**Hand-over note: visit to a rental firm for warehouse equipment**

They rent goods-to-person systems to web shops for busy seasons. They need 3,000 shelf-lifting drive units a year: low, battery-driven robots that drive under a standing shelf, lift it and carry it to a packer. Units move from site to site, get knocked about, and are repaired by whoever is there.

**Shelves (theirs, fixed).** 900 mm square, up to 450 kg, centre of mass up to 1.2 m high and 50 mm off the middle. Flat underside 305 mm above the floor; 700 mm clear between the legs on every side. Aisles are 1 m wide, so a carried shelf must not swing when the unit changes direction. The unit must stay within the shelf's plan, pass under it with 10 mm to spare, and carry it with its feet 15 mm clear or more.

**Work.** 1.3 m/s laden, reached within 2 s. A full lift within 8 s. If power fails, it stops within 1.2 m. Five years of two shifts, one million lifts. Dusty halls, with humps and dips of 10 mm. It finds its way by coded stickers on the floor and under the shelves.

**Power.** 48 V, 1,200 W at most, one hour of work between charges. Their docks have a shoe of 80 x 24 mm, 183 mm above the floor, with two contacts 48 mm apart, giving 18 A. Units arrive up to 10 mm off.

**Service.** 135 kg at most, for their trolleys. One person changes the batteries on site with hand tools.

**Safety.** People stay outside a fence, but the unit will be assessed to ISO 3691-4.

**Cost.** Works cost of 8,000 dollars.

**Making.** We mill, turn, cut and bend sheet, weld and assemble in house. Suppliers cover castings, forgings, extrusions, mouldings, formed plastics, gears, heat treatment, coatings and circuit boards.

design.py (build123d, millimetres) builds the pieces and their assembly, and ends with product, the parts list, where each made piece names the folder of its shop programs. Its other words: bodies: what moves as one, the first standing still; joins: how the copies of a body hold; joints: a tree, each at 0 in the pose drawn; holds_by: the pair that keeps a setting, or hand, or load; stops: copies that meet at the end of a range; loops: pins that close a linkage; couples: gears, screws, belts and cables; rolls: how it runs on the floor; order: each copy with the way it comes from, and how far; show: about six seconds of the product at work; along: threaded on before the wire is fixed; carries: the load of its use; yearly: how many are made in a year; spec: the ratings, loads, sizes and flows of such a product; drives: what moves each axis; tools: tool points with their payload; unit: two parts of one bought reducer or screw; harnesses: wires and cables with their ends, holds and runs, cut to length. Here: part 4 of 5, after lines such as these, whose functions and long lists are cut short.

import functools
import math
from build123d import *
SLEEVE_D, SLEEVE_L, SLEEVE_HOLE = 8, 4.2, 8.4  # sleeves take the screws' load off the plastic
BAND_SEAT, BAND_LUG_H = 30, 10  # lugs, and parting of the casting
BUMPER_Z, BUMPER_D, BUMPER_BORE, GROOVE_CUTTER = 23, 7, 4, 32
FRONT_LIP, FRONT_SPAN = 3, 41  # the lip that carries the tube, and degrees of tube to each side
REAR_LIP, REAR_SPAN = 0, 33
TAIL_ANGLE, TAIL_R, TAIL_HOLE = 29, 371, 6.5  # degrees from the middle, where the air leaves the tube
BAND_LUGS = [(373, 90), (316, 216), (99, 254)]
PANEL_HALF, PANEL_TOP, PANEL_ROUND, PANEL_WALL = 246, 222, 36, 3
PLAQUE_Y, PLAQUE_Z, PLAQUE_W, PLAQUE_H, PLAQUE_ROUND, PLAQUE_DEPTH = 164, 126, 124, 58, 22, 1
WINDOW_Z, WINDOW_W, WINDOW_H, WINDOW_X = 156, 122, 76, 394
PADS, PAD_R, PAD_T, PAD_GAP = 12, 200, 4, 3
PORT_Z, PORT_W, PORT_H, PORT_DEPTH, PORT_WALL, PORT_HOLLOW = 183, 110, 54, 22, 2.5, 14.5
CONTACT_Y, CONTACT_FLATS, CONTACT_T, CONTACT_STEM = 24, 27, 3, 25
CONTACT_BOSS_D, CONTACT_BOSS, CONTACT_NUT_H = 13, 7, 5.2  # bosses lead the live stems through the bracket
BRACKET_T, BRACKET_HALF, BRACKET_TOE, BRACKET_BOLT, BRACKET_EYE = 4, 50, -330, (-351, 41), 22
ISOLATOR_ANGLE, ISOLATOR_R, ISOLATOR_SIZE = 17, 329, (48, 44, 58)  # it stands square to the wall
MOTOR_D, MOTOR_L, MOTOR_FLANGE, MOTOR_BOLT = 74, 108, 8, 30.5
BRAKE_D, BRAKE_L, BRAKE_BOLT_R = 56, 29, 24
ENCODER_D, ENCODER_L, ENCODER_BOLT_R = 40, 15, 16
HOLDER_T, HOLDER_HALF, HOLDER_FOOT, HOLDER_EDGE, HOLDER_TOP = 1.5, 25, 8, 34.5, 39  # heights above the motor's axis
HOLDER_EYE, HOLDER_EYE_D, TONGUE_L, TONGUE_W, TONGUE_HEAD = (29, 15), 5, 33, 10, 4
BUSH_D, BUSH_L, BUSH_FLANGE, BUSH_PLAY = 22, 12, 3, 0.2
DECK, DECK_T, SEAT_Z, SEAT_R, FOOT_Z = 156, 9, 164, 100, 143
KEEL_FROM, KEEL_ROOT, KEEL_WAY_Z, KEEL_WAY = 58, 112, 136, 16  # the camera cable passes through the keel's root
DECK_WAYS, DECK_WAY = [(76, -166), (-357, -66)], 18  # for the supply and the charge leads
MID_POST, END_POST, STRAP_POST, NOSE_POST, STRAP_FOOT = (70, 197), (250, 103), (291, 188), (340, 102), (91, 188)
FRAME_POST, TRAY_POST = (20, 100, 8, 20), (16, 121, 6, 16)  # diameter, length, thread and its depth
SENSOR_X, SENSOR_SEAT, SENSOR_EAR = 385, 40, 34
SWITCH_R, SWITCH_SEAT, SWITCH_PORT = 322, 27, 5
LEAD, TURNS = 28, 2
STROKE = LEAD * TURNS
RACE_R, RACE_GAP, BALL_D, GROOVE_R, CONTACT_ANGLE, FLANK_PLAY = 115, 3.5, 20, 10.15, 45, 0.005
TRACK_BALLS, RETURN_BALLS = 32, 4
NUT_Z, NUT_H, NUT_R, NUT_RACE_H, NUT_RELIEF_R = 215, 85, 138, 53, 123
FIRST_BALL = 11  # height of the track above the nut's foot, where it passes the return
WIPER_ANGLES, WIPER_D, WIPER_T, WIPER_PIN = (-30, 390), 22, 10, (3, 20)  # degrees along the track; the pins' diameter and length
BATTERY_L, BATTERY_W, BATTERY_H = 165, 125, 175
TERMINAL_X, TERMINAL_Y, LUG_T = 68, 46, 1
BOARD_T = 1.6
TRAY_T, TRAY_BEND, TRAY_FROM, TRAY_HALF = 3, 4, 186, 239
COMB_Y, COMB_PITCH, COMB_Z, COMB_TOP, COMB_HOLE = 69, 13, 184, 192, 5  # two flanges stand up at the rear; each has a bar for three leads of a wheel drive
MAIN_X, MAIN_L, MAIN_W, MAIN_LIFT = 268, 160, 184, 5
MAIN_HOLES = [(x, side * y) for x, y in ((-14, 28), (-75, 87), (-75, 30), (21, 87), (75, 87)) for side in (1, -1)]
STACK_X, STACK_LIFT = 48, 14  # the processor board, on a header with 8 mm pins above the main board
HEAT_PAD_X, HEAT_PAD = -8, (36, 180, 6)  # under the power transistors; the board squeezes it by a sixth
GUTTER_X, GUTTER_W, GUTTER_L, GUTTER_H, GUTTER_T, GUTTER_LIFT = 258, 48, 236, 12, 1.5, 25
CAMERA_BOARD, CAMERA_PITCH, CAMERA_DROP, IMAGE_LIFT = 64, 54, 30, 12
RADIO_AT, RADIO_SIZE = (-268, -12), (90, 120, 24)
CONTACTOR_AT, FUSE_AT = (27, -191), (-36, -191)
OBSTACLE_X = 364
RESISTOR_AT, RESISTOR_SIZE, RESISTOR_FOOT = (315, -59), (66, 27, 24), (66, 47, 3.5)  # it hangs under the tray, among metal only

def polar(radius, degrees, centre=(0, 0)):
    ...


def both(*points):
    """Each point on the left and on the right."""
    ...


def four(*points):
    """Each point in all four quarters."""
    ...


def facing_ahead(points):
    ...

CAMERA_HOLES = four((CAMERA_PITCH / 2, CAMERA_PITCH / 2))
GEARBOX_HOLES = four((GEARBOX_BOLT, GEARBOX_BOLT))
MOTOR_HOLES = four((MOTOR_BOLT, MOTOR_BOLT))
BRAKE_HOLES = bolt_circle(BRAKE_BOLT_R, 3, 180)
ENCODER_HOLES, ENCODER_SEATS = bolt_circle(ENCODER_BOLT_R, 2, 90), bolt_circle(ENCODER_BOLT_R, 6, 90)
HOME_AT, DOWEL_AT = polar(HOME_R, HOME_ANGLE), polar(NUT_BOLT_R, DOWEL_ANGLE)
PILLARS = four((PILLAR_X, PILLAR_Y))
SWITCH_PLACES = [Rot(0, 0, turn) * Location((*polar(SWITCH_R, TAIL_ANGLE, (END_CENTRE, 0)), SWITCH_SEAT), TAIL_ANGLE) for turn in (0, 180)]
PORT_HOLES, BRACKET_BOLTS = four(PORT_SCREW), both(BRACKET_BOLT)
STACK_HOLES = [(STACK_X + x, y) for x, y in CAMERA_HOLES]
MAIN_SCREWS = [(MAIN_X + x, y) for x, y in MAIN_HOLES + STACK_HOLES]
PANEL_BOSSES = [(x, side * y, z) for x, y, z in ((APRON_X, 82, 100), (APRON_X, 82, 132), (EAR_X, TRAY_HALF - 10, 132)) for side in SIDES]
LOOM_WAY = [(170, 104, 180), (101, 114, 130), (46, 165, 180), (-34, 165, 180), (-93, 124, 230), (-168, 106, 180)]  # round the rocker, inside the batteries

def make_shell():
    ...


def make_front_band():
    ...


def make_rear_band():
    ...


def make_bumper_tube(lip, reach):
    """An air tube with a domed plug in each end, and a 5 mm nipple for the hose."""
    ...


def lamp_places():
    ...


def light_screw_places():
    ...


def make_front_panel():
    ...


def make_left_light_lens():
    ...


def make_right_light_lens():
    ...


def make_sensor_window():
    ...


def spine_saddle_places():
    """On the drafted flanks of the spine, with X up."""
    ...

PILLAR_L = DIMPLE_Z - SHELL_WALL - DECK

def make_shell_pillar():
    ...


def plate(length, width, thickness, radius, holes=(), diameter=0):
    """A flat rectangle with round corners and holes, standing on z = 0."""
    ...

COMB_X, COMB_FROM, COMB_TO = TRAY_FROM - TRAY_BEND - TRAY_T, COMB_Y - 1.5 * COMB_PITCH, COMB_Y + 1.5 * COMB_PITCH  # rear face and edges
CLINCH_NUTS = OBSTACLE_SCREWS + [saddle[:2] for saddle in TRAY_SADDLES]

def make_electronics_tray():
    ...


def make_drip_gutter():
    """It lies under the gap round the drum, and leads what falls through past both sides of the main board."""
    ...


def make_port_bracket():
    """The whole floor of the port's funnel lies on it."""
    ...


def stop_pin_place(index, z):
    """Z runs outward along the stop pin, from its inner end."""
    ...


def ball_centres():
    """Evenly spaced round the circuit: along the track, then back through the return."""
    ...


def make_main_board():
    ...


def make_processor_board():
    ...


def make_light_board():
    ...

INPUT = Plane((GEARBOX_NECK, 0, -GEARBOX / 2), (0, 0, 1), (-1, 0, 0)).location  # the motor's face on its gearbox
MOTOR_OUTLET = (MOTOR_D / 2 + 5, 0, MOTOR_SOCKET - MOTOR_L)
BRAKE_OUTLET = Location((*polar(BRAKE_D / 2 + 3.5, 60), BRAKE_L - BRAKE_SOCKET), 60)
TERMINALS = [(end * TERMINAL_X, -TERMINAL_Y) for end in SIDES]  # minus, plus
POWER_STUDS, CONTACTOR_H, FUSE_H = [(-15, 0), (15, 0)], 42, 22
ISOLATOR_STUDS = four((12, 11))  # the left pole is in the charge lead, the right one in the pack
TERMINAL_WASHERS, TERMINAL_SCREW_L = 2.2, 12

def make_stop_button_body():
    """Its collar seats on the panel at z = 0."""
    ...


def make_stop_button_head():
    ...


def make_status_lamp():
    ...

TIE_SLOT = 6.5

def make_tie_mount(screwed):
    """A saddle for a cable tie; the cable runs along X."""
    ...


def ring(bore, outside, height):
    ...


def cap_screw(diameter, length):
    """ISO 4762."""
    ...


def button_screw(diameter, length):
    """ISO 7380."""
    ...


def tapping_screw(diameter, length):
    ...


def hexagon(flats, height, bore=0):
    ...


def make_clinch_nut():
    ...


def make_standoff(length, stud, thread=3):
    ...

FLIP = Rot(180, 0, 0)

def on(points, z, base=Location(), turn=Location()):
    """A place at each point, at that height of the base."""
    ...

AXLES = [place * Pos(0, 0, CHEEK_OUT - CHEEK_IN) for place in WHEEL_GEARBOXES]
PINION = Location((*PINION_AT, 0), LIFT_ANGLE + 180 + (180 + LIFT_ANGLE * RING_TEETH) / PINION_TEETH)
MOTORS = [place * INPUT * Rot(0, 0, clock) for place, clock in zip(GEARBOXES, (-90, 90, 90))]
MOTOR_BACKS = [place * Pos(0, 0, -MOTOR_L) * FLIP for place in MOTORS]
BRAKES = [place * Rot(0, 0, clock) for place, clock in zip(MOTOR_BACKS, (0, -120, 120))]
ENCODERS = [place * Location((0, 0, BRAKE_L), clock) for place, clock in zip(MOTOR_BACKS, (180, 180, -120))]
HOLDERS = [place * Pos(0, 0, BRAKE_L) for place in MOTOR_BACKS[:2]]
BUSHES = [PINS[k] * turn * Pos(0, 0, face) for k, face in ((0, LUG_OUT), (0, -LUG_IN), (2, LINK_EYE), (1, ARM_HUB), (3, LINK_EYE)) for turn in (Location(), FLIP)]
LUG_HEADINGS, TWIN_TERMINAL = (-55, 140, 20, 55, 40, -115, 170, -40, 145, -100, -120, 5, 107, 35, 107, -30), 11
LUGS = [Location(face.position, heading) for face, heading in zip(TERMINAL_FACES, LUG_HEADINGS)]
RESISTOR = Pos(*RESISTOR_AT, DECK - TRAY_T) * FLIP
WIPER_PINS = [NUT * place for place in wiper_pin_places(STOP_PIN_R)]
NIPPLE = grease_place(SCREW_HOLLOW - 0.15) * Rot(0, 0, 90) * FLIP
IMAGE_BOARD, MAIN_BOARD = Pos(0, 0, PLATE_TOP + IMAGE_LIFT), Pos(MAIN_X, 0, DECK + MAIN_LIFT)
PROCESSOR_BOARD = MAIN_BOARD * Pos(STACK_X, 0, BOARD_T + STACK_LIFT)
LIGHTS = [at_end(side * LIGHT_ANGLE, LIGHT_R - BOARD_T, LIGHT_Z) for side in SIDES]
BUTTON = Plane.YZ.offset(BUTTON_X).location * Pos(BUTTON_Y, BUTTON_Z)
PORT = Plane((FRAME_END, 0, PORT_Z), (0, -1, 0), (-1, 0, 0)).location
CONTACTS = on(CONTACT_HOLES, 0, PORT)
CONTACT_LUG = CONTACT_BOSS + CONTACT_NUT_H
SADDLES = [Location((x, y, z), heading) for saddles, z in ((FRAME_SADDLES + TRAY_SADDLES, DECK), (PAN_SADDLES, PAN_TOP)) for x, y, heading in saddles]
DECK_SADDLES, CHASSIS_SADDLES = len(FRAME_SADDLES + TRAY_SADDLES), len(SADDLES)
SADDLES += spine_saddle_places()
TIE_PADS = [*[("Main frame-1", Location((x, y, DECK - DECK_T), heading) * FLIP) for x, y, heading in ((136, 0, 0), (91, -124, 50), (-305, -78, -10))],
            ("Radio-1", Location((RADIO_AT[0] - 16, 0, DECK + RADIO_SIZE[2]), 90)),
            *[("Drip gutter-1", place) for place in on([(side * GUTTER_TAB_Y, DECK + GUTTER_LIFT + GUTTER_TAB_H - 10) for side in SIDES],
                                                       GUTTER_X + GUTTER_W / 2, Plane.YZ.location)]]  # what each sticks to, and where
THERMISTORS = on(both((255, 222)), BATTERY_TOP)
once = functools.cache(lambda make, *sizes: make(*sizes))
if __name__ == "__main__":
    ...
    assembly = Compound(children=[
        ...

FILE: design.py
        *[place * cap_screw(4, 10) for place in on(PORT_HOLES, PORT_WALL, PORT)],  # Port screw
        Location() * make_port_bracket(),  # Port bracket-1
        *[place * cap_screw(6, 16) for place in on(BRACKET_BOLTS, DECK + BRACKET_T)],  # Bracket screw
        Location() * make_electronics_tray(),  # Electronics tray-1
        *[place * once(make_clinch_nut) for place in on(CLINCH_NUTS, DECK - TRAY_T, turn=FLIP)],  # Clinch nut
        *[place * once(make_standoff, MAIN_LIFT, 6) for place in on(MAIN_SCREWS, DECK)],  # Board standoff
        Pos(MAIN_X + HEAT_PAD_X, 0, DECK) * plate(*HEAT_PAD, 2, [(x - HEAT_PAD_X, y) for x, y in MAIN_HOLES[:2]], 8),  # Thermal pad-1
        MAIN_BOARD * make_main_board(),  # Main board-1
        *[place * once(make_standoff, STACK_LIFT, 5) for place in on(STACK_HOLES, BOARD_T, MAIN_BOARD)],  # Stack standoff
        PROCESSOR_BOARD * make_processor_board(),  # Processor board-1
        *[place * cap_screw(3, 5) for place in on(MAIN_HOLES, BOARD_T, MAIN_BOARD) + on(CAMERA_HOLES, BOARD_T, PROCESSOR_BOARD)],  # Board screw
        *[place * once(make_standoff, GUTTER_LIFT, 15, 6) for place in on(both(END_POST), DECK)],  # Gutter standoff
        Pos(GUTTER_X, 0, DECK + GUTTER_LIFT) * make_drip_gutter(),  # Drip gutter-1
        *[place * once(make_tie_mount, True) for place in SADDLES],  # Tie saddle
        *[place * Pos(0, 0, 2) * cap_screw(4, 8) for place in SADDLES],  # Saddle screw
        *[place * once(make_tie_mount, False) for _, place in TIE_PADS],  # Tie pad

        Location() * make_front_band(),  # Front band-1
        Rot(0, 0, 180) * make_rear_band(),  # Rear band-1
        *[place * cap_screw(6, 20) for place in on(four(*BAND_LUGS), BAND_SEAT + BAND_LUG_H)],  # Band screw
        Location() * make_bumper_tube(FRONT_LIP, FRONT_SPAN),  # Front bumper tube-1
        Rot(0, 0, 180) * make_bumper_tube(REAR_LIP, REAR_SPAN),  # Rear bumper tube-1
        Location() * make_front_panel(),  # Front panel-1
        *[place * Pos(0, 0, -TRAY_T) * FLIP * once(tapping_screw, 4.2, 13) for place in facing_ahead(PANEL_BOSSES)],  # Panel screw
        Location() * make_left_light_lens(),  # Left light lens-1
        Location() * make_right_light_lens(),  # Right light lens-1
        *[place * once(make_light_board) for place in LIGHTS],  # Light board
        *[place * Pos(0, 0, -BOARD_T) * FLIP * once(tapping_screw, 2.9, 9.5) for place in light_screw_places()],  # Light screw

        Plane.YZ.offset(WINDOW_X).location * Pos(0, WINDOW_Z) * make_sensor_window(),  # Sensor window-1
        BUTTON * make_stop_button_body(),  # Emergency stop button body-1
        BUTTON * make_stop_button_head(),  # Emergency stop button head-1
        BUTTON * Pos(0, 0, -PANEL_WALL - TRAY_T - 4) * ring(16, 20, 4),  # Emergency stop button nut-1
        *[place * once(make_status_lamp) for place in lamp_places()],  # Status lamp
        *[place * Pos(0, 0, PLAQUE_DEPTH - PANEL_WALL - 2.04) * once(hexagon, 10, 2, 8) for place in lamp_places()],  # Lamp nut
        *[place * once(make_shell_pillar) for place in on(PILLARS, DECK)],  # Shell pillar
        *[place * cap_screw(6, 16) for place in on(PILLARS[:2], DECK - TRAY_T, turn=FLIP) + on(both(NOSE_POST), DECK)],  # Tray screw
        *[place * cap_screw(6, 16) for place in on(both(END_POST), DECK + GUTTER_LIFT + GUTTER_T)],  # Gutter screw
        *[place * cap_screw(6, 20) for place in on(PILLARS[2:], DECK - DECK_T, turn=FLIP)],  # Pillar screw
        Location() * make_shell(),  # Shell-1
        *[place * once(ring, 6.3, SLEEVE_D, SLEEVE_L) for place in on(PILLARS, DECK + PILLAR_L)],  # Sleeve
        *[place * once(button_screw, 6, 16) for place in on(PILLARS, DECK + PILLAR_L + SLEEVE_L)],  # Shell screw
    ])


# ---------------------------------------------------------------- pieces

def made(folder, material, finish, **more):
    return {"folder": folder, "material": material, "finish": finish, **more}


def bought(name, material, finish, grams, threads=(), **more):
    return {"bought": name, "material": material, "finish": finish, "grams": grams, **({"threads": list(threads)} if threads else {}), **more}


def threads(points, diameter, pitch, z0, z1, base=Location(), male=False):
    return [{"male": male, "d": diameter, "pitch": pitch, "from": spot(base, x, y, z0), "to": spot(base, x, y, z1)} for x, y in points]


def spot(place, x=0, y=0, z=0):
    return [round(v, 3) for v in (place * Pos(x, y, z)).position]


def way(place, x=0, y=0, z=1):
    return [round(v, 5) for v in (place * Pos(x, y, z)).position - place.position]


def copies(name, last, first=1):
    return [f"{name}-{k}" for k in range(first, last + 1)]


# The foundry treats the castings to T6 (yield 165 MPa) before they are machined
CASTING, WROUGHT, SHEET = "aluminium A356", "aluminium 6061-T6", "aluminium 5052-H32"
MOTOR = "brushless servo motor 48 V 750 W, 2.3 N m rated, 3.2 N m peak, 3200 rpm, 76 mm frame"
REDUCER = "right-angle hypoid gearbox 25:1, 60 N m, hollow shaft 25"
BRAKE = "spring-applied brake 1 N m, 48 V 9 W, bore 8, 56 x 29"
ENCODER = "incremental encoder 2048 lines with index, 5 V, open collector, bore 8"
CASTER = "heavy-duty twin-wheel castor 75 x 30, polyurethane on steel, M16 stem, 500 kg"
STOP_BUTTON = "emergency stop button 16 mm, 24 mm head, twist release, 2 NC, 60 V 3 A"
ISOLATOR = "double-pole rotary battery isolator switch 60 V 100 A, shrouded knob, M5 terminals"
LAMP = "panel indicator lamp 8 mm, LED, 12 V DC, white"
BLACK, AXIS = "#17181a plastic", [(0, 0)]
CAP_SCREWS = {"M8x40": ["Gearbox screw"], "M8x30": ["Frame screw"], "M8x25": ["Seat screw"],
              "M6x35": ["Carrier screw"], "M6x20": ["Ring gear screw", "Band screw", "Pillar screw"],
              "M6x16": ["Strap screw", "Tray screw", "Gutter screw", "Bracket screw"], "M5x16": ["Motor screw", "Lug screw"], "M4x20": ["Module screw", "Switch screw"],
              "M4x10": ["Return screw", "Drum screw", "Unit screw", "Port screw"], "M4x8": ["Saddle screw"],
              "M3x35": ["Brake screw"], "M3x20": ["Encoder screw"], "M3x8": ["Resistor screw"], "M3x5": ["Board screw", "Hood rim screw"]}

PIECES = {
    "Base pan": made("base_pan", CASTING, "cast aluminium"),
    "Main frame": made("main_frame", CASTING, "cast aluminium", threads=threads([HOME_AT], 12, 1, DECK, DECK - DECK_T)),
    "Rocker": made("rocker", CASTING, "cast aluminium"),
    "Caster arm": made("caster_arm", CASTING, "cast aluminium"),
    "Link plate": made("link_plate", "structural steel S355", "blackened steel"),
    "Pivot pin": made("pivot_pin", "alloy steel 42CrMo4", "zinc steel"),
    "Link pin": made("link_pin", "alloy steel 42CrMo4", "zinc steel"),
    "Frame post": made("frame_post", WROUGHT, "aluminium"),
    "Tray post": made("tray_post", WROUGHT, "aluminium"),
    "Bearing cartridge": made("bearing_cartridge", CASTING, "aluminium"),
    "Wheel axle": made("wheel_axle", "steel C45", "blackened steel"),
    "Wheel hub": made("wheel_hub", CASTING, "cast aluminium"),
    "Wheel tread": made("wheel_tread", "TPU", "#26282e rubber"),  # 92 Shore A
    "Lead holder": made("lead_holder", "galvanised steel DX51D", "zinc steel"),
    "Pinion shaft": made("pinion_shaft", "steel C45", "blackened steel"),
    "Lift pinion": made("lift_pinion", "alloy steel 42CrMo4", "blackened steel"),
    "Lift screw": made("lift_screw", "nitriding steel 31CrMoV9", "blackened steel"),
    "Lift nut": made("lift_nut", "nitriding steel 31CrMoV9", "blackened steel"),
    "Ring gear": made("ring_gear", "steel C45", "blackened steel"),
    "Ball return": made("ball_return", "acetal (POM)", "white plastic"),
    "Track wiper": made("track_wiper", "felt", "grey felt"),
    "Stop lug": made("stop_lug", "structural steel S355", "blackened steel"),
    "Head carrier": made("head_carrier", CASTING, "cast aluminium"),
    "Top ring": made("top_ring", SHEET, "#232427 paint"),
    "Drum": made("drum", "ABS", BLACK),
    "Grip pad": made("grip_pad", "rubber NBR", "#2c2e31 rubber"),
    "Centre cover": made("centre_cover", "ABS", "#26282b plastic"),
    "Camera window": made("camera_window", "acrylic", "clear"),
    "Camera plate": made("camera_plate", SHEET, "aluminium"),
    "Camera hood": made("camera_hood", "ABS", BLACK),
    "Camera board": made("camera_board", "FR4", "black plastic"),
    "Image board": made("image_board", "FR4", "green plastic"),
    "Main board": made("main_board", "FR4", "green plastic"),
    "Processor board": made("processor_board", "FR4", "green plastic"),
    "Light board": made("light_board", "FR4", "white plastic"),
    "Battery mat": made("battery_mat", "rubber EPDM", "black rubber"),
    "Battery strap": made("battery_strap", "galvanised steel DX51D", "zinc steel"),
    "Charge port": made("charge_port", "PA6-GF30 V0", BLACK),
    "Port bracket": made("port_bracket", "mild steel S235", "zinc steel"),
    "Charge contact": made("charge_contact", "brass C360", "nickel", threads=threads(AXIS, 6, 1, -2, -CONTACT_STEM, male=True)),
    "Electronics tray": made("electronics_tray", SHEET, "aluminium"),
    "Drip gutter": made("drip_gutter", SHEET, "aluminium"),
    "Front band": made("front_band", CASTING, "aluminium"),
    "Rear band": made("rear_band", CASTING, "aluminium"),
    "Front panel": made("front_panel", "PC", BLACK),
    "Left light lens": made("left_light_lens", "acrylic", "#10143c plastic"),
    "Right light lens": made("right_light_lens", "acrylic", "#10143c plastic"),
    "Sensor window": made("sensor_window", "acrylic", "#08080a plastic"),
    "Shell pillar": made("shell_pillar", WROUGHT, "aluminium"),
    "Shell": made("shell", "ABS", "#ee5a0c plastic"),

    "Motor stator": bought(MOTOR, "steel", "black paint", 1900, threads(BRAKE_HOLES, 3, 0.5, -MOTOR_L, 8 - MOTOR_L)),
    "Motor rotor": bought(MOTOR, "steel", "steel", 760),
    "Gearbox case": bought(REDUCER, "aluminium", "grey paint", 1100, threads(GEARBOX_HOLES, 8, 1.25, 0, -17) + threads(MOTOR_HOLES, 5, 0.8, 0, 11, INPUT)),
    "Gearbox output": bought(REDUCER, "hardened steel", "steel", 600),
    "Gearbox input": bought(REDUCER, "hardened steel", "steel", 35),
    "Brake": bought(BRAKE, "steel", "zinc steel", 305, threads(ENCODER_SEATS, 3, 0.5, BRAKE_L, BRAKE_L - 8)),
    "Brake disc": bought(BRAKE, "steel", "blackened steel", 25),
    "Encoder": bought(ENCODER, "PA6", BLACK, 25),
    "Encoder disc": bought(ENCODER, "aluminium", "aluminium", 4),
    "Caster stem": bought(CASTER, "steel", "zinc steel", 270, threads(AXIS, 16, 2, 8, 35, male=True)),
    "Caster fork": bought(CASTER, "steel", "zinc steel", 620),
    "Caster wheels": bought(CASTER, "polyurethane", "#26282e rubber", 950),
    # It is charged for minutes at a time, at 0.64 C, which takes thin-plate blocks
    "Battery": bought("sealed lead-acid battery 12 V 28 Ah, thin-plate AGM for fast charge to 1 C, 165 x 125 x 175", "ABS", "dark grey plastic", 10100,
                      threads(TERMINALS, 5, 0.8, BATTERY_H + 3, BATTERY_H - 8)),
    "Thermistor": bought("self-adhesive battery temperature sensor, NTC 10k", "ABS", BLACK, 4),
    "Fuse block": bought("fuse block 58 V with MIDI fuse 30 A and mini blade fuse 3 A", "PA6", BLACK, 60, threads(POWER_STUDS, 5, 0.8, FUSE_H, FUSE_H - 11)),
    "Contactor": bought("DC contactor 60 A, coil 48 V 4 W", "PA6", BLACK, 190, threads(POWER_STUDS, 5, 0.8, CONTACTOR_H, CONTACTOR_H - 11)),
    "Battery isolator": bought(ISOLATOR, "PA6", BLACK, 220, threads(ISOLATOR_STUDS, 5, 0.8, ISOLATOR_SIZE[2] + 3, ISOLATOR_SIZE[2] - 8)),
    "Battery isolator knob": bought(ISOLATOR, "PA6", "#c4161c plastic", 16),
    "Braking resistor": bought("aluminium-housed braking resistor 6.8 ohm 100 W with thermal switch, NC, 100 C", "aluminium", "anodised aluminium", 120),
    "Radio": bought("Wi-Fi Ethernet bridge with two antennas, 12 V 4 W", "aluminium", "grey paint", 380),
    "Obstacle camera": bought("infrared obstacle camera 12 V 2 W, RS-485", "ABS", BLACK, 70),
    "Line laser": bought("infrared line laser module 12 V 1 W, class 1", "aluminium", "black paint", 60),
    "Infrared sensor": bought("infrared obstacle sensor 12 V 1 W, RS-485", "ABS", BLACK, 40),
    "Pressure switch": bought("air-wave pressure switch 3 mbar, NC, 24 V 0.5 A", "PA6", "grey plastic", 14),
    "Front bumper tube": bought("pneumatic bumper tube 7 x 4, plugged, with tail, 555 long", "rubber EPDM", "black rubber", 18),
    "Rear bumper tube": bought("pneumatic bumper tube 7 x 4, plugged, with tail, 445 long", "rubber EPDM", "black rubber", 14),
    "Home switch": bought("inductive proximity switch M12 x 1, 4 mm, 12 V, NPN, with plug", "brass", "nickel", 20, threads(AXIS, 12, 1, 0, -30, male=True)),
    "Camera lens": bought("M12 board lens 2.8 mm in its holder", "PC", BLACK, 9),
    "Thermal pad": bought("self-adhesive soft thermal gap pad 6 mm, 6 W/mK", "silicone", "grey rubber", 95),
    "Emergency stop button body": bought(STOP_BUTTON, "PA6", BLACK, 10, threads(AXIS, 16, 1, -12, -0.5, male=True)),
    "Emergency stop button head": bought(STOP_BUTTON, "PA6", "#c4161c plastic", 5),
    "Emergency stop button nut": bought(STOP_BUTTON, "PA6", "grey plastic", 1.5, threads(AXIS, 16, 1, 0, 4)),
    "Status lamp": bought(LAMP, "PC", "white plastic", 3, threads(AXIS, 8, 0.75, 0, -16, male=True)),
    "Lamp nut": bought(LAMP, "brass", "nickel", 0.6, threads(AXIS, 8, 0.75, 0, 2)),
    "Tie saddle": bought("screw-on cable tie mount 20 x 16", "PA6", "white plastic", 1.5),
    "Tie pad": bought("self-adhesive cable tie mount 20 x 16", "PA6", "white plastic", 1.5),
    "Pivot bush": bought("flanged sintered bush 16 x 22 x 12, flange 28 x 3", "sintered bronze", "bronze", 19),
    "Pivot circlip": bought("shaft circlip DIN 471 16 x 1", "spring steel", "blackened steel", 0.9, flexible=True),
    "Bearing circlip": bought("bore circlip DIN 472 52 x 2", "spring steel", "blackened steel", 9, flexible=True),
    "Drive key": bought("parallel key DIN6885 A 8 x 7 x 40, steel C45", "steel C45", "bright steel", 17),
    "Carrier dowel": bought("dowel pin ISO 8734 6 m6 x 16", "hardened steel", "bright steel", 3.5),
    "Cover sleeve": bought("spacer sleeve 4.3 x 6 x 3.2", "brass", "brass", 0.4),
    "Sleeve": bought("spacer sleeve 6.3 x 8 x 4.2", "brass", "brass", 0.6),
    "Top stop pin": bought("slotted spring pin ISO 8752 8 x 24, heavy duty", "spring steel", "blackened steel", 5.5),
    "Bottom stop pin": bought("slotted spring pin ISO 8752 8 x 40, heavy duty", "spring steel", "blackened steel", 9),
    "Wiper pin": bought("slotted spring pin ISO 8752 3 x 20, heavy duty", "spring steel", "blackened steel", 0.7),
    "Grease nipple": bought("grease nipple M6, DIN 71412 C, 90 degrees", "steel", "zinc steel", 9, threads(AXIS, 6, 1, 0, -5.5, male=True)),
    "Terminal screw": bought("cap screw M5 x 12 with captive spring washer and flat washer, DIN 6900", "steel", "zinc steel", 4.2,
                             threads(AXIS, 5, 0.8, 0, TERMINAL_WASHERS - TERMINAL_SCREW_L, male=True)),
    "Lug nut": bought("hexagon nut M6 with captive conical spring washer", "steel", "zinc steel", 3.4, threads(AXIS, 6, 1, 1.3, 1.3 + CONTACT_NUT_H)),
    "Terminal cover": bought("push-on insulating cover for an M5 terminal with one ring lug", "rubber EPDM", "black rubber", 1.5),
    "Twin terminal cover": bought("push-on insulating cover for an M5 terminal with two ring lugs", "rubber EPDM", "black rubber", 1.7),
    "Grommet": bought("rubber grommet for a 20 mm hole, 20 x 15, 3 mm panel", "rubber", "black rubber", 2.17, flexible=True),
    "Strap foam": bought("self-adhesive EPDM foam pad 30 x 25 x 15", "foam", "black rubber", 2),
    "End washer": bought("shaft end washer 8.4 x 34 x 3", "steel", "zinc steel", 20),
    "Camera standoff": bought("male-female hexagon standoff M3 x 30 + 6, brass", "brass", "brass", 6.5,
                              threads(AXIS, 3, 0.5, -0.75, -6, male=True) + threads(AXIS, 3, 0.5, CAMERA_DROP, CAMERA_DROP - 6)),
    "Board standoff": bought("male-female hexagon standoff M3 x 5 + 6, brass", "brass", "brass", 1.2,
                             threads(AXIS, 3, 0.5, 0, -6, male=True) + threads(AXIS, 3, 0.5, MAIN_LIFT, 0.8)),
    "Stack standoff": bought("male-female hexagon standoff M3 x 14 + 5, brass", "brass", "brass", 2.7,
                             threads(AXIS, 3, 0.5, 0, -5, male=True) + threads(AXIS, 3, 0.5, STACK_LIFT, STACK_LIFT - 6)),
    "Gutter standoff": bought("male-female hexagon standoff M6 x 25 + 15, steel", "steel", "zinc steel", 17,
                              threads(AXIS, 6, 1, 0, -15, male=True) + threads(AXIS, 6, 1, GUTTER_LIFT, GUTTER_LIFT - 16)),
    "Image standoff": bought("female hexagon standoff M3 x 12, brass", "brass", "brass", 2, threads(AXIS, 3, 0.5, 0, IMAGE_LIFT)),
    "Bearing inner ring": {"bought": "BEARING 6205"},
    "Bearing outer ring": {"bought": "BEARING 6205"},
    "Ball": {"bought": f"BALL {BALL_D}"},
    "Clinch nut": {"bought": "CLINCH M4"},
    "Caster nut": {"bought": "ISO7040 M16"},
    "Home switch nut": {"bought": "ISO4035 M12x1"},
    "Contact nut": {"bought": "ISO4032 M6"},
    "End screw": {"bought": "ISO7380 M8x20 nylon patch"},
    "Frame post screw": {"bought": "ISO10642 M8x45 nylon patch"},
    "Tray post screw": {"bought": "ISO10642 M6x30 nylon patch"},
    "Top ring screw": {"bought": "ISO10642 M6x20 nylon patch"},
    "Cover screw": {"bought": "ISO7380 M4x12 nylon patch", "finish": "blackened steel"},
    "Shell screw": {"bought": "ISO7380 M6x16 nylon patch", "finish": "stainless steel"},
    "Hood screw": {"bought": "TAPPING 2.9x9.5"},
    "Light screw": {"bought": "TAPPING 2.9x9.5"},
    "Panel screw": {"bought": "TAPPING 4.2x13"},
    # The robot shakes, so these have a locking patch to DIN 267-28; liquid lock would crack the plastics
    **{name: {"bought": f"ISO4762 {size} nylon patch"} for size, names in CAP_SCREWS.items() for name in names},
}


# ---------------------------------------------------------------- order of assembly

UP, DOWN, AHEAD, BEHIND, LEFT, RIGHT = [0, 0, 1], [0, 0, -1], [1, 0, 0], [-1, 0, 0], [0, 1, 0], [0, -1, 0]
DRIVE_NAMES = ("left", "right", "lift")
ROTORS = copies("Motor rotor", 3)


def put(names, direction=None, travel=40, **more):
    step = {"put": [names] if isinstance(names, str) else names, **more}
    return {**step, "from": direction, "travel": travel} if direction else step


def group(name, *steps):
    return {"group": name, "steps": list(steps)}


def bearing(k):
    return [f"Bearing inner ring-{k}", f"Bearing outer ring-{k}"]


def gearmotor_steps(k):
    back = way(MOTOR_BACKS[k - 1])
    return group(f"{DRIVE_NAMES[k - 1]} gearmotor",
                 put([f"Gearbox case-{k}", f"Gearbox output-{k}", f"Gearbox input-{k}"]),
                 put([f"Motor stator-{k}", ROTORS[k - 1]], back), put(copies("Motor screw", 4 * k, 4 * k - 3), back, 125),
                 put([f"Brake-{k}", f"Brake disc-{k}"], back, 50), *[put(f"Lead holder-{k}", back)] * (k <= len(HOLDERS)),
                 put(copies("Brake screw", 3 * k, 3 * k - 2), back),
                 put([f"Encoder-{k}", f"Encoder disc-{k}"], back), put(copies("Encoder screw", 2 * k, 2 * k - 1), back))


def wheel_drive_steps(k):
    side, out = DRIVE_NAMES[k - 1], way(AXLES[k - 1])
    inward = [-v for v in out]
    aside = [gearmotor_steps(k),
             group(f"{side} axle", put(f"Wheel axle-{k}"), put(bearing(2 * k - 1), inward, 120), put(bearing(2 * k), out, 60),
                   put(copies("Drive key", 2 * k, 2 * k - 1), AHEAD),
                   put(f"Bearing cartridge-{k}", inward, 180), put(f"Bearing circlip-{k}", out)),
             # The tread is moulded onto the primed hub, not pushed on
             group(f"{side} wheel", put(f"Wheel hub-{k}"), put(f"Wheel tread-{k}", out, 50))]
    fitting = [put(f"@{side} gearmotor", path=[[5 * v for v in inward], [0, 0, 100]]), put(f"@{side} axle", out, 140),
               put(copies("Gearbox screw", 4 * k, 4 * k - 3), out, 150)]
    closing = [put(f"@{side} wheel", out, 50), put(f"End washer-{k}", out), put(f"End screw-{k}", out)]
    return aside, fitting, closing


def wiper_steps():
    """Each wiper goes in through the window and along the track up to its outer pin; the inner pin shuts it in."""
    pins = [put(f"Wiper pin-{k}", way(place), 30) for k, place in enumerate(WIPER_PINS, 1)]
    wipers = [put(f"Track wiper-{k}", path=[[0, 0, LEAD * (k - 1 - angle / 360)], [40, 0, 0]], lead=LEAD, at=[0, 0, NUT_Z])
              for k, angle in enumerate(WIPER_ANGLES, 1)]
    return [pins[0], pins[3], *wipers, *pins[1:3]]


def ball_steps():
    """The balls are fed in through the window of the nut and pushed on round the track."""
    fed = [put(f"Ball-{k}", path=[[0, 0, FIRST_BALL - z], [40, 0, 0]], lead=LEAD, at=[0, 0, NUT_Z])
           for k, (_, _, z) in enumerate(ball_centres()[:TRACK_BALLS], 1)]
    rest = sorted(enumerate(ball_centres()[TRACK_BALLS:], TRACK_BALLS + 1), key=lambda ball: ball[1])
    tucked = [put(f"Ball-{k}", path=[[2, math.copysign(5, -y), 0], [40, 0, 0]]) for k, (_, y, _) in rest[:2]]
    return fed[::-1] + tucked + [put(f"Ball-{k}", AHEAD) for k, _ in rest[2:]]


ORDER = [
    *wheel_drive_steps(1)[0], *wheel_drive_steps(2)[0], gearmotor_steps(3),
    group("rocker", put("Rocker-1"), put("Pivot bush-5", LEFT, 20), put("Pivot bush-6", RIGHT, 20),
          *[put(f"{name}-{CHASSIS_SADDLES + k}", way(place)) for k, place in enumerate(spine_saddle_places(), 1) for name in ("Tie saddle", "Saddle screw")],
          *wheel_drive_steps(1)[1], *wheel_drive_steps(2)[1],
          put(["Caster stem-1", "Caster fork-1", "Caster wheels-1"], DOWN, 120), put("Caster nut-1", UP)),
    group("pinion shaft", put("Pinion shaft-1"), put(bearing(5), DOWN, 110), put(copies("Drive key", 6, 5), way(PINION, 1, 0, 0))),
    group("caster arm", put("Caster arm-1"), put(["Pivot bush-7", "Pivot bush-9"], LEFT, 20), put(["Pivot bush-8", "Pivot bush-10"], RIGHT, 20),
          put(["Caster stem-2", "Caster fork-2", "Caster wheels-2"], DOWN, 120), put("Caster nut-2", UP, 50)),
    group("link", put("Link plate-1"), put(copies("Link pin", 2), LEFT, 60)),
    group("charge port", put("Charge port-1"), put(copies("Charge contact", 2), BEHIND), put(copies("Contact nut", 2), AHEAD)),
    group("running gear", put("Main frame-1"),
          *[put(f"Pivot bush-{k}", path=[way(place, z=BUSH_L), [0, 0, -40]]) for k, place in enumerate(BUSHES[:4], 1)],
          put(["Home switch-1", *copies("Tie pad", 3)], DOWN), put("Home switch nut-1", DOWN),
          put("@caster arm", DOWN, 80), put("Pivot pin-2", LEFT, 120), put("Pivot circlip-2", RIGHT, 6),
          put("@lift gearmotor", DOWN, 100), put(copies("Gearbox screw", 12, 9), UP, 60), put("@pinion shaft", UP, 120),
          put("End washer-4", DOWN), put("End screw-4", DOWN),
          put(copies("Shell pillar", 4, 3), UP), put(copies("Pillar screw", 2), DOWN),
          put("Port bracket-1", UP), put("@charge port", BEHIND), put(copies("Port screw", 4), BEHIND), put(copies("Bracket screw", 2), UP, 80),
          put("@rocker", DOWN, 180), put("Pivot pin-1", LEFT, 120), put("@link", LEFT, 60), put("Link plate-2", RIGHT, 12),
          put(["Pivot circlip-1", *copies("Pivot circlip", 4, 3)], RIGHT, 6),
          *wheel_drive_steps(1)[2], *wheel_drive_steps(2)[2]),
    group("pan", put("Base pan-1"), put(copies("Frame post", 6) + copies("Tray post", 8), UP),
          put(copies("Frame post screw", 6) + copies("Tray post screw", 8), DOWN, 50)),
    put("@pan"), *[put(copies(name, CHASSIS_SADDLES, DECK_SADDLES + 1), UP) for name in ("Tie saddle", "Saddle screw")],
    put(["Line laser-1", "Infrared sensor-1", *copies("Pressure switch", 2)], UP, 60),
    put(copies("Unit screw", 15, 12) + copies("Switch screw", 4), UP),
    put("Front band-1", UP, 150), put("Rear band-1", UP, 150), put(copies("Band screw", 12), UP),
    put("Front bumper tube-1", way(SWITCH_PLACES[0], 1, 0, 0)), put("Rear bumper tube-1", way(SWITCH_PLACES[1], 1, 0, 0)),
    put("@running gear", UP, 200), put(copies("Frame screw", 6), UP),

    group("upper camera", put("Camera board-1"), put("Camera lens-1", UP), put("Camera hood-1", UP, 100), put(copies("Hood screw", 4), DOWN, 90)),
    # All three leads are plugged on the bench before the hood is screwed down, and the module goes into the screw closed
    group("camera module", put("Camera plate-1"), put(copies("Grommet", 2), UP, 10),
          put(copies("Camera standoff", 4), DOWN), put(copies("Image standoff", 4), UP),
          put("Camera board-2", DOWN), put("Camera lens-2", DOWN), put(copies("Board screw", 4), DOWN),
          put("Image board-1", UP), put(copies("Board screw", 8, 5), UP), put("@upper camera", UP, 60), put(copies("Hood rim screw", 2), UP, 90)),
    # The ball screw is filled on the bench, where a sleeve holds the nut central, and goes on as one unit
    group("nut", put("Lift nut-1"), put("Top stop pin-1", way(stop_pin_place(0, 0))), put("Carrier dowel-1", UP)),
    group("ball screw", put("Lift screw-1"), put("Grease nipple-1", way(NIPPLE), 20), put("@nut", UP, STROKE), *wiper_steps(), *ball_steps(),
          put("Ball return-1", AHEAD), put(copies("Return screw", 2), AHEAD),
          put("Stop lug-1", UP, 50), put(copies("Lug screw", 2), UP, 60), put("Ring gear-1", DOWN, 80), put(copies("Ring gear screw", 7), DOWN, 80)),
    put("@ball screw", UP, 110), put(copies("Seat screw", 8), UP, 150),
    put("@camera module", UP, 200), put(copies("Module screw", 4), UP, 150),
    put("Lift pinion-1", UP, 80), put("End washer-3", UP), put("End screw-3", UP, 50),

    group("front panel", put("Front panel-1"), put(["Left light lens-1", "Right light lens-1", "Sensor window-1"], AHEAD),
          put(copies("Light board", 2), BEHIND), *[put(copies("Light screw", 2 * k, 2 * k - 1), way(place, z=-1)) for k, place in enumerate(LIGHTS, 1)],
          *[step for k, place in enumerate(lamp_places(), 1) for step in (put(f"Status lamp-{k}", way(place)), put(f"Lamp nut-{k}", way(place, z=-1), 20))]),
    group("tray", put("Electronics tray-1"), put(copies("Clinch nut", len(CLINCH_NUTS)), DOWN),
          put(copies("Shell pillar", 2), UP), put(copies("Tray screw", 2), DOWN),
          put("Braking resistor-1", DOWN), put(copies("Resistor screw", 4), DOWN),
          put(["Thermal pad-1", "Obstacle camera-1", *copies("Board standoff", len(MAIN_SCREWS))], UP), put(copies("Unit screw", 11, 10), UP),
          put("Main board-1", UP), put(copies("Stack standoff", 4), UP), put("Processor board-1", UP),
          put(copies("Board screw", 8 + len(MAIN_SCREWS), 9), UP),
          put("@front panel", AHEAD, 80), put(copies("Panel screw", len(PANEL_BOSSES)), BEHIND),
          put(["Emergency stop button body-1", "Emergency stop button head-1"], AHEAD, 70), put("Emergency stop button nut-1", BEHIND)),
    put("@tray", UP, 200), put(copies("Tray screw", 4, 3) + copies("Gutter standoff", 2), UP),
    put(["Radio-1", "Contactor-1", "Fuse block-1", "Battery isolator-1", "Battery isolator knob-1", *copies("Tie saddle", DECK_SADDLES)], UP),
    put(copies("Unit screw", 9) + copies("Saddle screw", DECK_SADDLES) + ["Tie pad-4"], UP),
    put(copies("Lug nut", 2), AHEAD, 15),
    group("gutter", put("Drip gutter-1"), put(copies("Tie pad", 6, 5), AHEAD)), put("@gutter", UP), put(copies("Gutter screw", 2), UP),
    *[group(f"strap {k}", put(f"Battery strap-{k}"), put(f"Strap foam-{k}", DOWN, 60)) for k in range(1, 9)],
    put(copies("Battery mat", 4), UP), put(copies("Battery", 4), UP, 200), put(copies("Thermistor", 2), UP),
    # The pack is wired with the isolator off, and every terminal is covered before the steel straps come near
    put(copies("Terminal screw", len(LUGS)), UP), put(copies("Terminal cover", len(LUGS) - 1) + ["Twin terminal cover-1"], UP),
    *[put(f"@strap {k}", UP, 55) for k in range(1, 9)], put(copies("Strap screw", 8), UP),

    put("Shell-1", UP, 330), put(copies("Sleeve", 4), UP), put(copies("Shell screw", 4), UP),
    # The head goes on, and comes off for a change of batteries, whole: by the eight screws under the centre cover
    group("drum", put("Top ring-1"), put("Drum-1", DOWN), put(copies("Drum screw", 8), DOWN, 90)),
    group("head", put("Head carrier-1"), put("Bottom stop pin-1", way(stop_pin_place(1, 0)), 60),
          put("@drum", UP, 90), put(copies("Top ring screw", 8), UP), put(copies("Grip pad", PADS), UP)),
    put("@head", UP, 90), put(copies("Carrier screw", 8), UP, 50),
    group("cover", put("Centre cover-1"), put("Camera window-1", UP)),
    put("@cover", UP), put(copies("Cover sleeve", 3), UP), put(copies("Cover screw", 3), UP),
]


# ---------------------------------------------------------------- wiring

def encoder_nets(drive):
    return ["+5V", "GND", *[f"{drive}_ENC_{track}" for track in "ABZ"]]


SENSOR_BUS, CAMERA_BUS = ["+12V", "GND", "IR_A", "IR_B"], ["+12V", "GND", "CAM_A", "CAM_B"]
CAMERA_LINK = ["+12V", "GND", "SCL", "SDA", "VIDEO_P", "VIDEO_N"]
SOCKETS = {  # of the main board: nets from pin 1 onward
    "J1": ["GND", "VM"], "J2": ["CHARGE", "GND"], "J3": ["VL", None, "VF", "COIL_N"], "J22": ["FUSED", None],
    **{ref: [f"{drive}_{phase}" for phase in "UWVV"] for ref, drive in (("J4", "LEFT"), ("J5", "RIGHT"), ("J6", "LIFT"))},
    "J7": encoder_nets("LEFT"), "J8": encoder_nets("RIGHT"),
    "J9": [*encoder_nets("LIFT"), "BRAKE_P", "LIFT_BRAKE", "+12V", "GND", "HOME", *SENSOR_BUS, "BUMP_REAR", "GND", "+12V", "GND"],
    "J10": CAMERA_BUS,
    "J11": ["+3V3", "STOP_A", "COOL", "STOP_B", "+12V", "LAMP1", "+12V", "LAMP2", "+12V", "LAMP3"],
    "J12": ["+12V", "LIGHT"], "J13": ["+12V", "LIGHT"], "J14": SENSOR_BUS, "J15": ["+12V", "LASER", "BUMP_FRONT", "GND"],
    "J16": ["TEMP_L", "GND"], "J17": ["TEMP_R", "GND"], "J19": ["BRAKE_P", "LEFT_BRAKE"], "J20": ["BRAKE_P", "RIGHT_BRAKE"],
    "J21": ["DUMP", "DUMP_P", "+3V3", "COOL"],
}

COLOURS = ["brown", "orange", "yellow", "green", "blue", "violet", "grey", "white"]


def plug(ref, board="Main board-1", **more):
    return {"board": board, "ref": ref, **more}


def outlet(copy, by, place, at, out, row, **more):
    """An end on a bought unit, in that unit's own coordinates."""
    return {"on": copy, "by": by, "at": spot(place, *at), "out": way(place, *out), "row": way(place, *row), **more}


def lug(k, second=False, **more):
    place = LUGS[k - 1] * Location((0, 0, LUG_T), 180) if second else LUGS[k - 1]
    return outlet(f"Terminal screw-{k}", "ring M5", place, (), AHEAD, UP, **more)


def contact_lug(k, heading):
    return outlet(f"Charge contact-{k}", "ring M6", CONTACTS[k - 1], (0, 0, -CONTACT_LUG), (*polar(1, heading), 0), DOWN)


def motor_plug(k):
    return outlet(f"Motor stator-{k}", "MR60", MOTORS[k - 1], MOTOR_OUTLET, DOWN, LEFT)


def brake_plug(k):
    return outlet(f"Brake-{k}", "Micro-Fit 2x1", BRAKES[k - 1] * BRAKE_OUTLET, (), UP, LEFT, keyed="label")


def encoder_plug(k):
    return outlet(f"Encoder-{k}", "JST XA 5", ENCODERS[k - 1], (ENCODER_D / 2 + 4, 0, 8.5), AHEAD, LEFT, keyed="label")


def switch_tabs(k):
    return outlet(f"Pressure switch-{k}", "spade 2.8", SWITCH_PLACES[k - 1], (5, 7, 13), UP, AHEAD, pitch=6)


def tie(mount, k, bundle):
    place = SADDLES[k - 1] * Pos(TIE_SLOT, 0) if mount == "saddle" else TIE_PADS[k - 1][1]
    return {"tie": f"Tie {mount}-{k}", "at": spot(place, z=6 + bundle / 2), "along": way(place, *AHEAD)}


def tie_round(copy, place, at, along):
    return {"tie": copy, "at": spot(place, *at), "along": way(place, *along)}


def tape(copy, at, along):
    return {"by": "tape", "on": copy, "at": at, "along": along}


def breakout(at, along):
    return {"at": at, "along": along}


def colour(net, k):
    return "black" if net == "GND" else "red" if net[0] == "+" else COLOURS[k % len(COLOURS)]


def wires(nets, start, end, size, amps, pin=1):
    """From that pin onward at the start, from pin 1 at the end."""
    return [[net, f"{start}.{pin + k}", f"{end}.{k + 1}", f"{size} {colour(net, pin + k)}", amps] for k, net in enumerate(nets)]


def screened(nets, start, end, amps, pin=1):
    return {"kind": f"{len(nets)}x0.14 screened cable", "from": start, "to": end,
            "cores": [[net, str(pin + k), str(k + 1), colour(net, k), amps] for k, net in enumerate(nets)]}


def harness(name, after, ends, runs, wires=(), holds=None, cables=()):
    return {"name": name, "after": after, "ends": ends, "holds": holds or {}, "runs": runs, "wires": list(wires), "cables": list(cables)}


def jumper(name, net, start, end, between, holds=None):
    return harness(name, PACK_DONE, {"a": start, "b": end}, [["a", *between, "b"]], [[net, "a.1", "b.1", f"{PACK_WIRE} red", PACK_AMPS]], holds)


def twisted(*via):
    return {"via": list(via), "cover": "twisted"}


def braided(*via):
    return {"via": list(via), "cover": "braid"}


def later(step, **things):
    """Ends and holds that are closed at that step, after their loom has been laid."""
    return {name: {**thing, "after": step} for name, thing in things.items()}


def floor_holds(side, bundle):
    """Down a post of the tray, along the saddles of the pan, and up a post of the frame."""
    first, post, x = DECK_SADDLES + len(LOOM_WAY) * (side < 0), 1 + (side < 0), END_POST[0] - bundle / 2
    return {"down": {"tie": f"Tray post-{post}", "at": [x - TRAY_POST[0] / 2, side * END_POST[1], 90], "along": DOWN},
            **{f"s{k}": tie("saddle", first + k, bundle if k < len(LOOM_WAY) else 8) for k in range(1, len(LOOM_WAY) + 1)},
            "up": {"tie": f"Frame post-{4 + post}", "at": [FRAME_POST[0] / 2 + 4 - END_POST[0], side * END_POST[1], 90], "along": UP}}


FLOOR_RUN = ["down", 108, "s1", 74, "s2", 79, "s3", 83, "s4", 79, "s5"]


def drive_lead(name, ref, end, on_rocker, bar, bundle, run, **conductors):
    """It is tied on the rocker and on a bar of the tray's comb, so that it flexes between the two and not at its plugs."""
    comb = tie_round("Electronics tray-1", Location(), (COMB_X - bundle / 2, bar, COMB_Z), UP)
    return harness(name, ROCKER_DONE, {"drive": end, **later(TRAY_DONE, board=plug(ref, keyed="label"))}, [run],
                   holds={"rocker": on_rocker, **later(TRAY_DONE, comb=comb)}, **conductors)

def side_harnesses(k, name, side, motor, encoder, brake, light, sensor):
    inner, middle, outer = (side * (COMB_Y + bar * COMB_PITCH) for bar in (-1, 0, 1))
    on_tongue = tie_round(f"Lead holder-{k}", HOLDERS[k - 1], (HOLDER_TOP + 4, 0, 2 * TONGUE_HEAD - TONGUE_L), UP)
    on_eye = tie_round(f"Lead holder-{k}", HOLDERS[k - 1], (HOLDER_EYE[0], side * (HOLDER_HALF - 4), HOLDER_T + 1.6), AHEAD)
    return [
        drive_lead(f"{name} motor", motor, motor_plug(k), on_tongue, outer, 8, ["drive", 22, "rocker", 54, "comb", 85, [194, side * 70, 216], "board"],
                   wires=wires(SOCKETS[motor][:3], "board", "drive", MOTOR_WIRE, MOTOR_AMPS)),
        drive_lead(f"{name} encoder", encoder, encoder_plug(k), tie("saddle", CHASSIS_SADDLES + k, 5), middle, 5,
                   ["drive", 120, [194, side * 51, 42], "rocker", 115, [179, side * 57, 148], "comb", 110, [186, side * 43, 216], "board"],
                   cables=[screened(SOCKETS[encoder], "board", "drive", 0.05)]),
        drive_lead(f"{name} brake", brake, brake_plug(k), on_eye, inner, 3,
                   twisted("drive", 33, [188, side * 53, 117], "rocker", 65, [175, side * 54, 154], "comb", 75, [190, side * 42, 204], "board"),
                   wires=wires(SOCKETS[brake], "board", "drive", "AWG22", 0.2)),
        harness(f"{name} light", PANEL_DONE, {"board": plug(light), "light": plug("J1", f"Light board-{k}")},
                [twisted("board", 120, [318, side * 130, 208], "light")], wires(SOCKETS[light], "board", "light", "AWG24", 0.05)),
        harness(f"{name} battery sensor", PACK_DONE,
                {"board": plug(sensor), "sensor": outlet(f"Thermistor-{k}", "lead", THERMISTORS[k - 1], (10, 0, 2.5), AHEAD, LEFT, pitch=1.5)},
                [twisted("board", 110, [300, side * 104, 192], "t", 100, [290, side * 200, 190], "sensor")],
                wires(SOCKETS[sensor], "board", "sensor", "AWG24", 0.01), {"t": tie("saddle", 3 + k, 3)}),
    ]


# Silicone wire bears 38 A in AWG12 and 28 A in AWG14; the bridges limit the motors' current
PACK_WIRE, PACK_AMPS, MOTOR_WIRE, MOTOR_AMPS, CHARGE_AMPS = "AWG12 silicone", 25, "AWG14 silicone", 16, 18
PAN_DONE, PANEL_DONE, TRAY_DONE = f"Saddle screw-{CHASSIS_SADDLES}", "Emergency stop button nut-1", "Tray screw-4"
ROCKER_DONE, IMAGE_DONE, DECK_DONE, PACK_DONE = "Caster nut-1", "Board screw-8", "Lug nut-2", "Terminal screw-1"
M8_PINS = (1, 3, 4)  # supply, 0 V and output of a three-pole sensor, to IEC 60947-5-2

# Rails
#   VM      48 V 25 A   four batteries in series with the isolator, 30 A fuse, contactor, J1: three bridges, three brakes, chopper
#   VL      48 V 1 A    3 A fuse, J3: precharge, contactor coil and the 12 V converter, which stops below 42 V; a charger feeds the last two as well
#   +12V    2.5 A fuse  gate drivers, cameras, radio, sensors, lights; from it +5V 1 A for the encoders, and +3V3 0.8 A for logic
#   CHARGE  58 V 18 A   rear contacts, the isolator's second pole, J2, a switched ideal diode, a shunt, J22, and from the pack's side of the
#                       contactor through the 30 A fuse into the batteries
# Loads and inputs, by the main board's socket
#   J4, J5, J6   left, right and lift motor, a bridge each      J7, J8, J9   their encoders, counted by the logic
#   J19, J20, J9 their brakes, a low-side switch each
#   J21          braking resistor behind a 3.15 A fuse; its thermal switch is in series with the stop button's second contact
#   J9           also home switch, rear ranger (RS-485), rear bumper, radio supply
#   J10          image board (RS-485), and from it both cameras
#   J11          three lamps and the stop button: one contact shuts the bridges, the other opens contactor and charge switch, either drops the brakes
#   J12, J13     lights      J14   obstacle camera      J15   laser, front bumper      J16, J17   battery temperatures
HARNESSES = [
    jumper("Front battery link", "B12", lug(4), lug(1), [95, "t1", 105, "t2", 95], {"t1": tie("pad", 6, 5), "t2": tie("pad", 5, 5)}),
    jumper("Left battery link", "B24", lug(2), lug(5), [90, "t1", 110, "t2", 90], {"t1": tie("saddle", 1, 5), "t2": tie("saddle", 2, 5)}),
    jumper("Long isolator lead", "B36", lug(6), lug(14), [145, "t", 115], {"t": tie("pad", 4, 5)}),
    jumper("Short isolator lead", "B36_ON", lug(16), lug(7), [74]),
    jumper("Fuse lead", "B48", lug(8), lug(9), [74]),
    jumper("Contactor lead", "FUSED", lug(10), lug(11), [57]),
    harness("Charge lead", DECK_DONE, {"port": contact_lug(1, 50), "isolator": lug(15, after=PACK_DONE)}, [["port", 60, "isolator"]],
            [["PORT", "port.1", "isolator.1", f"{PACK_WIRE} red", CHARGE_AMPS]]),
    harness("Supply", DECK_DONE,
            {"power": plug("J1"), "control": plug("J3"), "charge": plug("J22", keyed="label"),
             **later(PACK_DONE, minus=lug(3), plus=lug(12), pack=lug(TWIN_TERMINAL, second=True)),
             "coil": outlet("Contactor-1", "spade 2.8", Pos(*CONTACTOR_AT, DECK), (22, 0, 28), AHEAD, LEFT, pitch=8),
             "fuse": outlet("Fuse block-1", "spade 4.8", Pos(*FUSE_AT, DECK), (0, 0, FUSE_H + 4), UP, LEFT)},
            [["power", 100, [205, -90, 212], "y1"], ["control", 75, [200, -95, 200], "y1"], ["charge", 74, [208, -98, 206], "y1"],
             ["minus", 135, [160, -112, 212], [190, -76, 222], "power"],
             braided("y1", 128, [172, -114, 144], [120, -112, 140], "t", 62, [*DECK_WAYS[0], 150], "y2"),
             ["y2", 58, "plus"], ["y2", 90, [50, -172, 201], "pack"], ["y2", 41, "coil"], ["y2", 60, "g", 90, [-22, -180, 208], "fuse"]],
            [["GND", "power.1", "minus.1", f"{PACK_WIRE} black", PACK_AMPS], ["VM", "power.2", "plus.1", f"{PACK_WIRE} red", PACK_AMPS],
             ["FUSED", "charge.1", "pack.1", f"{PACK_WIRE} orange", CHARGE_AMPS],
             *wires(["VL"], "control", "fuse", "AWG20", 1), *wires(SOCKETS["J3"][2:], "control", "coil", "AWG22", 0.1, 3)],
            {"y1": breakout([202, -112, 170], [-0.3, 0, -1]), "t": tie("pad", 2, 9), "y2": breakout([*DECK_WAYS[0], DECK + 6], UP),
             "g": tape("Contactor-1", [CONTACTOR_AT[0], CONTACTOR_AT[1] + 20, DECK + 30], BEHIND)}),
    *side_harnesses(1, "Left", 1, "J4", "J7", "J19", "J12", "J16"),
    *side_harnesses(2, "Right", -1, "J5", "J8", "J20", "J13", "J17"),
    harness("Braking resistor", PANEL_DONE,
            {"board": plug("J21"), "resistor": outlet("Braking resistor-1", "lead", RESISTOR, (RESISTOR_SIZE[0] / 2, 0, 14), AHEAD, LEFT, pitch=3.5)},
            [["board", 70, [298, -108, 188], "t"], {"via": ["t", 120, [358, -114, 156], [366, -82, 139], "resistor"], "cover": "sleeve"}],
            [[net, f"board.{k}", f"resistor.{k}", f"AWG20 silicone {colour(net, k)}", 1 if k < 3 else 0.01] for k, net in enumerate(SOCKETS["J21"], 1)],
            {"t": tie("saddle", 8, 6)}),
    # The two long looms lie in the pan, so that the batteries lift out freely
    harness("Rear power", PAN_DONE,
            {**later(DECK_DONE, lift=plug("J6", keyed="label"), charge=plug("J2", keyed="label"), motor=motor_plug(3), minus=contact_lug(2, -40)),
             "plus": lug(13, after=PACK_DONE)},
            [["lift", 110, [214, -30, 228], "y1"], ["charge", 60, "y1"], braided("y1", 155, [222, -110, 170], *FLOOR_RUN, 27, "y2"),
             ["y2", 80, "m1", 100, "m2", 121, [-212, 92, 58], "motor"], ["y2", 60, "s6", 100, "up", 110, [-250, -84, 130], "t", 90, [*DECK_WAYS[1], 150], "y3"],
             ["y3", 85, [-342, -50, 198], "plus"], ["y3", 95, [-344, -24, 171], "minus"]],
            [*wires(SOCKETS["J6"][:3], "lift", "motor", MOTOR_WIRE, MOTOR_AMPS),
             ["CHARGE", "charge.1", "plus.1", f"{PACK_WIRE} red", CHARGE_AMPS], ["GND", "charge.2", "minus.1", f"{PACK_WIRE} black", CHARGE_AMPS]],
            {"y1": breakout([214, -82, 226], [0.2, -1, -0.3]), **floor_holds(-1, 12), "y2": breakout([-118, -103, 34], [-1, 0.5, 0]),
             "m1": tie("saddle", CHASSIS_SADDLES - 1, 8), "m2": tie("saddle", CHASSIS_SADDLES, 8), **later(DECK_DONE, t=tie("pad", 3, 8)),
             "y3": breakout([*DECK_WAYS[1], DECK + 4], UP)}),
    harness("Rear signals", PAN_DONE,
            later(DECK_DONE, board=plug("J9"), encoder=encoder_plug(3), brake=brake_plug(3), bumper=switch_tabs(2), lan=plug("J2", "Processor board-1", out=LEFT),
                  home=outlet("Home switch-1", "M8 3", Pos(*HOME_AT, DECK + 0.5), (0, 0, -34), DOWN, LEFT),
                  ranger=outlet("Infrared sensor-1", "JST PH 4", Pos(-SENSOR_X, 0, SENSOR_SEAT), (0, 28, 16), LEFT, AHEAD),
                  radio=outlet("Radio-1", "pluggable 3.81 2", Pos(*RADIO_AT, DECK), (12, RADIO_SIZE[1] / 2, 14), LEFT, AHEAD),
                  uplink=outlet("Radio-1", "RJ45", Pos(*RADIO_AT, DECK), (-10, RADIO_SIZE[1] / 2, 14), LEFT, AHEAD)),
            [braided("board", 220, [206, 84, 226], [220, 110, 180], "down"), ["lan", 75, "t0", 115, [262, 120, 158], "down"], braided(*FLOOR_RUN),
             ["s5", 74, "encoder"], ["s5", 90, [-132, 120, 62], "brake"], ["s5", 85, [-114, 96, 50], "home"],
             braided("s5", 85, "s6", 100, "up", 115, [-218, 102, 150], "y4"),
             ["y4", 55, "radio"], ["y4", 45, "uplink"], braided("y4", 66, "t4", 115, [-368, 104, 156], "y5"),
             ["y5", 90, "ranger"], ["y5", 110, "g1", 97, "g2", 125, "bumper"]],
            [*wires(SOCKETS["J9"][5:7], "board", "brake", "AWG22", 0.2, 6),
             *[[net, f"board.{8 + k}", f"home.{M8_PINS[k]}", f"AWG24 {('brown', 'blue', 'black')[k]}", 0.02] for k, net in enumerate(SOCKETS["J9"][7:10])],
             *wires(SOCKETS["J9"][14:16], "board", "bumper", "AWG22", 0.01, 15), *wires(SOCKETS["J9"][16:], "board", "radio", "AWG22", 0.35, 17)],
            {**floor_holds(1, 13), "y4": breakout([-252, 102, 177], [-1, 0, -0.25]), "y5": breakout([-374, 92, 105], [0, -0.3, -1]),
             **later(DECK_DONE, t0=tie("saddle", 7, 4), t4=tie("saddle", 3, 6), g1=tape("Infrared sensor-1", [-SENSOR_X - 3, 0, SENSOR_SEAT + 25.5], LEFT),
                     g2=tape("Rear band-1", [-385, -98, 70], [0.27, -1, 0]))},
            [screened(SOCKETS["J9"][:5], "board", "encoder", 0.05), screened(SENSOR_BUS, "board", "ranger", 0.1, 11),
             {"kind": "Cat6 slim patch cable", "d": 3.8, "from": "lan", "to": "uplink"}]),
    harness("Stop and lamps", PANEL_DONE,
            {"board": plug("J11"), "stop": outlet("Emergency stop button body-1", "solder", BUTTON, (0, 0, -26), DOWN, LEFT, pitch=3),
             **{f"lamp{k}": outlet(f"Status lamp-{k}", "lead", place, (0, 0, -18), DOWN, AHEAD, pitch=2) for k, place in enumerate(lamp_places(), 1)}},
            [braided("board", 110, [318, 92, 198], "t", 44, "y"), ["y", 65, [314, 148, 130], "stop"], *[["y", 35, f"lamp{k}"] for k in (1, 2, 3)]],
            [*wires(SOCKETS["J11"][:4], "board", "stop", "AWG22", 0.1),
             *[wire for k in (1, 2, 3) for wire in wires(["+12V", f"LAMP{k}"], "board", f"lamp{k}", "AWG24", 0.02, 3 + 2 * k)]],
            {"t": tie("saddle", 6, 6), "y": breakout([321, 175, 146], DOWN)}),
    harness("Obstacle camera", PANEL_DONE,
            {"board": plug("J14", keyed="length"),
             "camera": outlet("Obstacle camera-1", "JST PH 4", Pos(OBSTACLE_X, 0, DECK), (0, -32, 18), (0, -1, 0), AHEAD)},
            [twisted("board", 65, [352, -64, 190], "camera")], wires(SENSOR_BUS, "board", "camera", "AWG24", 0.2)),
    harness("Laser and bumper", "Front bumper tube-1",
            {"board": plug("J15", keyed="length", after=TRAY_DONE), "bumper": switch_tabs(1),
             "laser": outlet("Line laser-1", "JST PH 2", Pos(SENSOR_X, 0, SENSOR_SEAT), (0, 28, 16), LEFT, AHEAD)},
            [braided("board", 140, [355, 62, 186], [356, 102, 160], "t"), ["t", 110, [372, 70, 62], "laser"], ["t", 110, [335, 135, 72], "bumper"]],
            [*wires(SOCKETS["J15"][:2], "board", "laser", "AWG24", 0.1), *wires(SOCKETS["J15"][2:], "board", "bumper", "AWG22", 0.01, 3)],
            {"t": {"tie": "Tray post-3", "at": [NOSE_POST[0] + TRAY_POST[0] / 2 + 2.3, NOSE_POST[1], 105], "along": DOWN}}),
    *[harness(f"{name} bumper hose", f"{name} bumper tube-1",
              {"tube": outlet(f"{name} bumper tube-1", "fitting", place, (TAIL_R - SWITCH_R, 0, BUMPER_Z - SWITCH_SEAT), BEHIND, LEFT),
               "switch": outlet(f"Pressure switch-{k}", "fitting", place, (18, 0, SWITCH_PORT), AHEAD, LEFT)},
              [["tube", 33, "switch"]], cables=[{"kind": "PU hose 6x4", "d": 6, "from": "tube", "to": "switch"}])
      for k, (name, place) in enumerate(zip(("Front", "Rear"), SWITCH_PLACES), 1)],
    harness("Camera bus", IMAGE_DONE, {"board": plug("J10", keyed="length", after=TRAY_DONE), "image": plug("J1", "Image board-1")},
            [twisted("board", 105, [185, 0, 187], [174, 0, 152], "t", 180, [KEEL_ROOT, 0, KEEL_WAY_Z], [KEEL_FROM, 0, KEEL_WAY_Z], [42, 0, 152],
                     [41, 0, 185], [34, 0, 201], "image")],
            wires(CAMERA_BUS, "board", "image", "AWG24", 0.35), later("@camera module", t=tie("pad", 1, 4))),
    *[harness(f"{name.title()} camera", IMAGE_DONE, {"image": plug(ref, "Image board-1", keyed="label"), "camera": plug("J1", f"Camera board-{k}")}, [run],
              wires(CAMERA_LINK[:2] + [f"{name}_{net}>{net}" for net in CAMERA_LINK[2:]], "image", "camera", "AWG26", 0.12))
      for k, name, ref, run in ((1, "UP", "J2", twisted("image", 170, [-28, 16, 206], [-18, -26, 208], [16, -26, 208], "camera")),
                                (2, "DOWN", "J3", twisted("image", 85, [-35, 0, 200], [-41, 0, 168], "camera")))],
]


# ---------------------------------------------------------------- product

def wheel_body(k):
    return ([f"{name}-{k}" for name in ("Wheel axle", "Wheel hub", "Wheel tread", "Gearbox output", "End washer", "End screw")]
            + copies("Bearing inner ring", 2 * k, 2 * k - 1) + copies("Drive key", 2 * k, 2 * k - 1))


def hinge(name, on_body, place, axis=None):
    return {"name": name, "type": "hinge", "on": on_body, "moves": name, "at": spot(place), "axis": axis or way(place)}


FULL_LIFT = 360 * TURNS
PAYLOAD_KG = 450
CASTER_NAMES = ("front", "rear")

product = {
    "name": "Shelf-lifting warehouse drive unit (mobile robot)",
    "yearly": 3000,
    "pieces": PIECES,
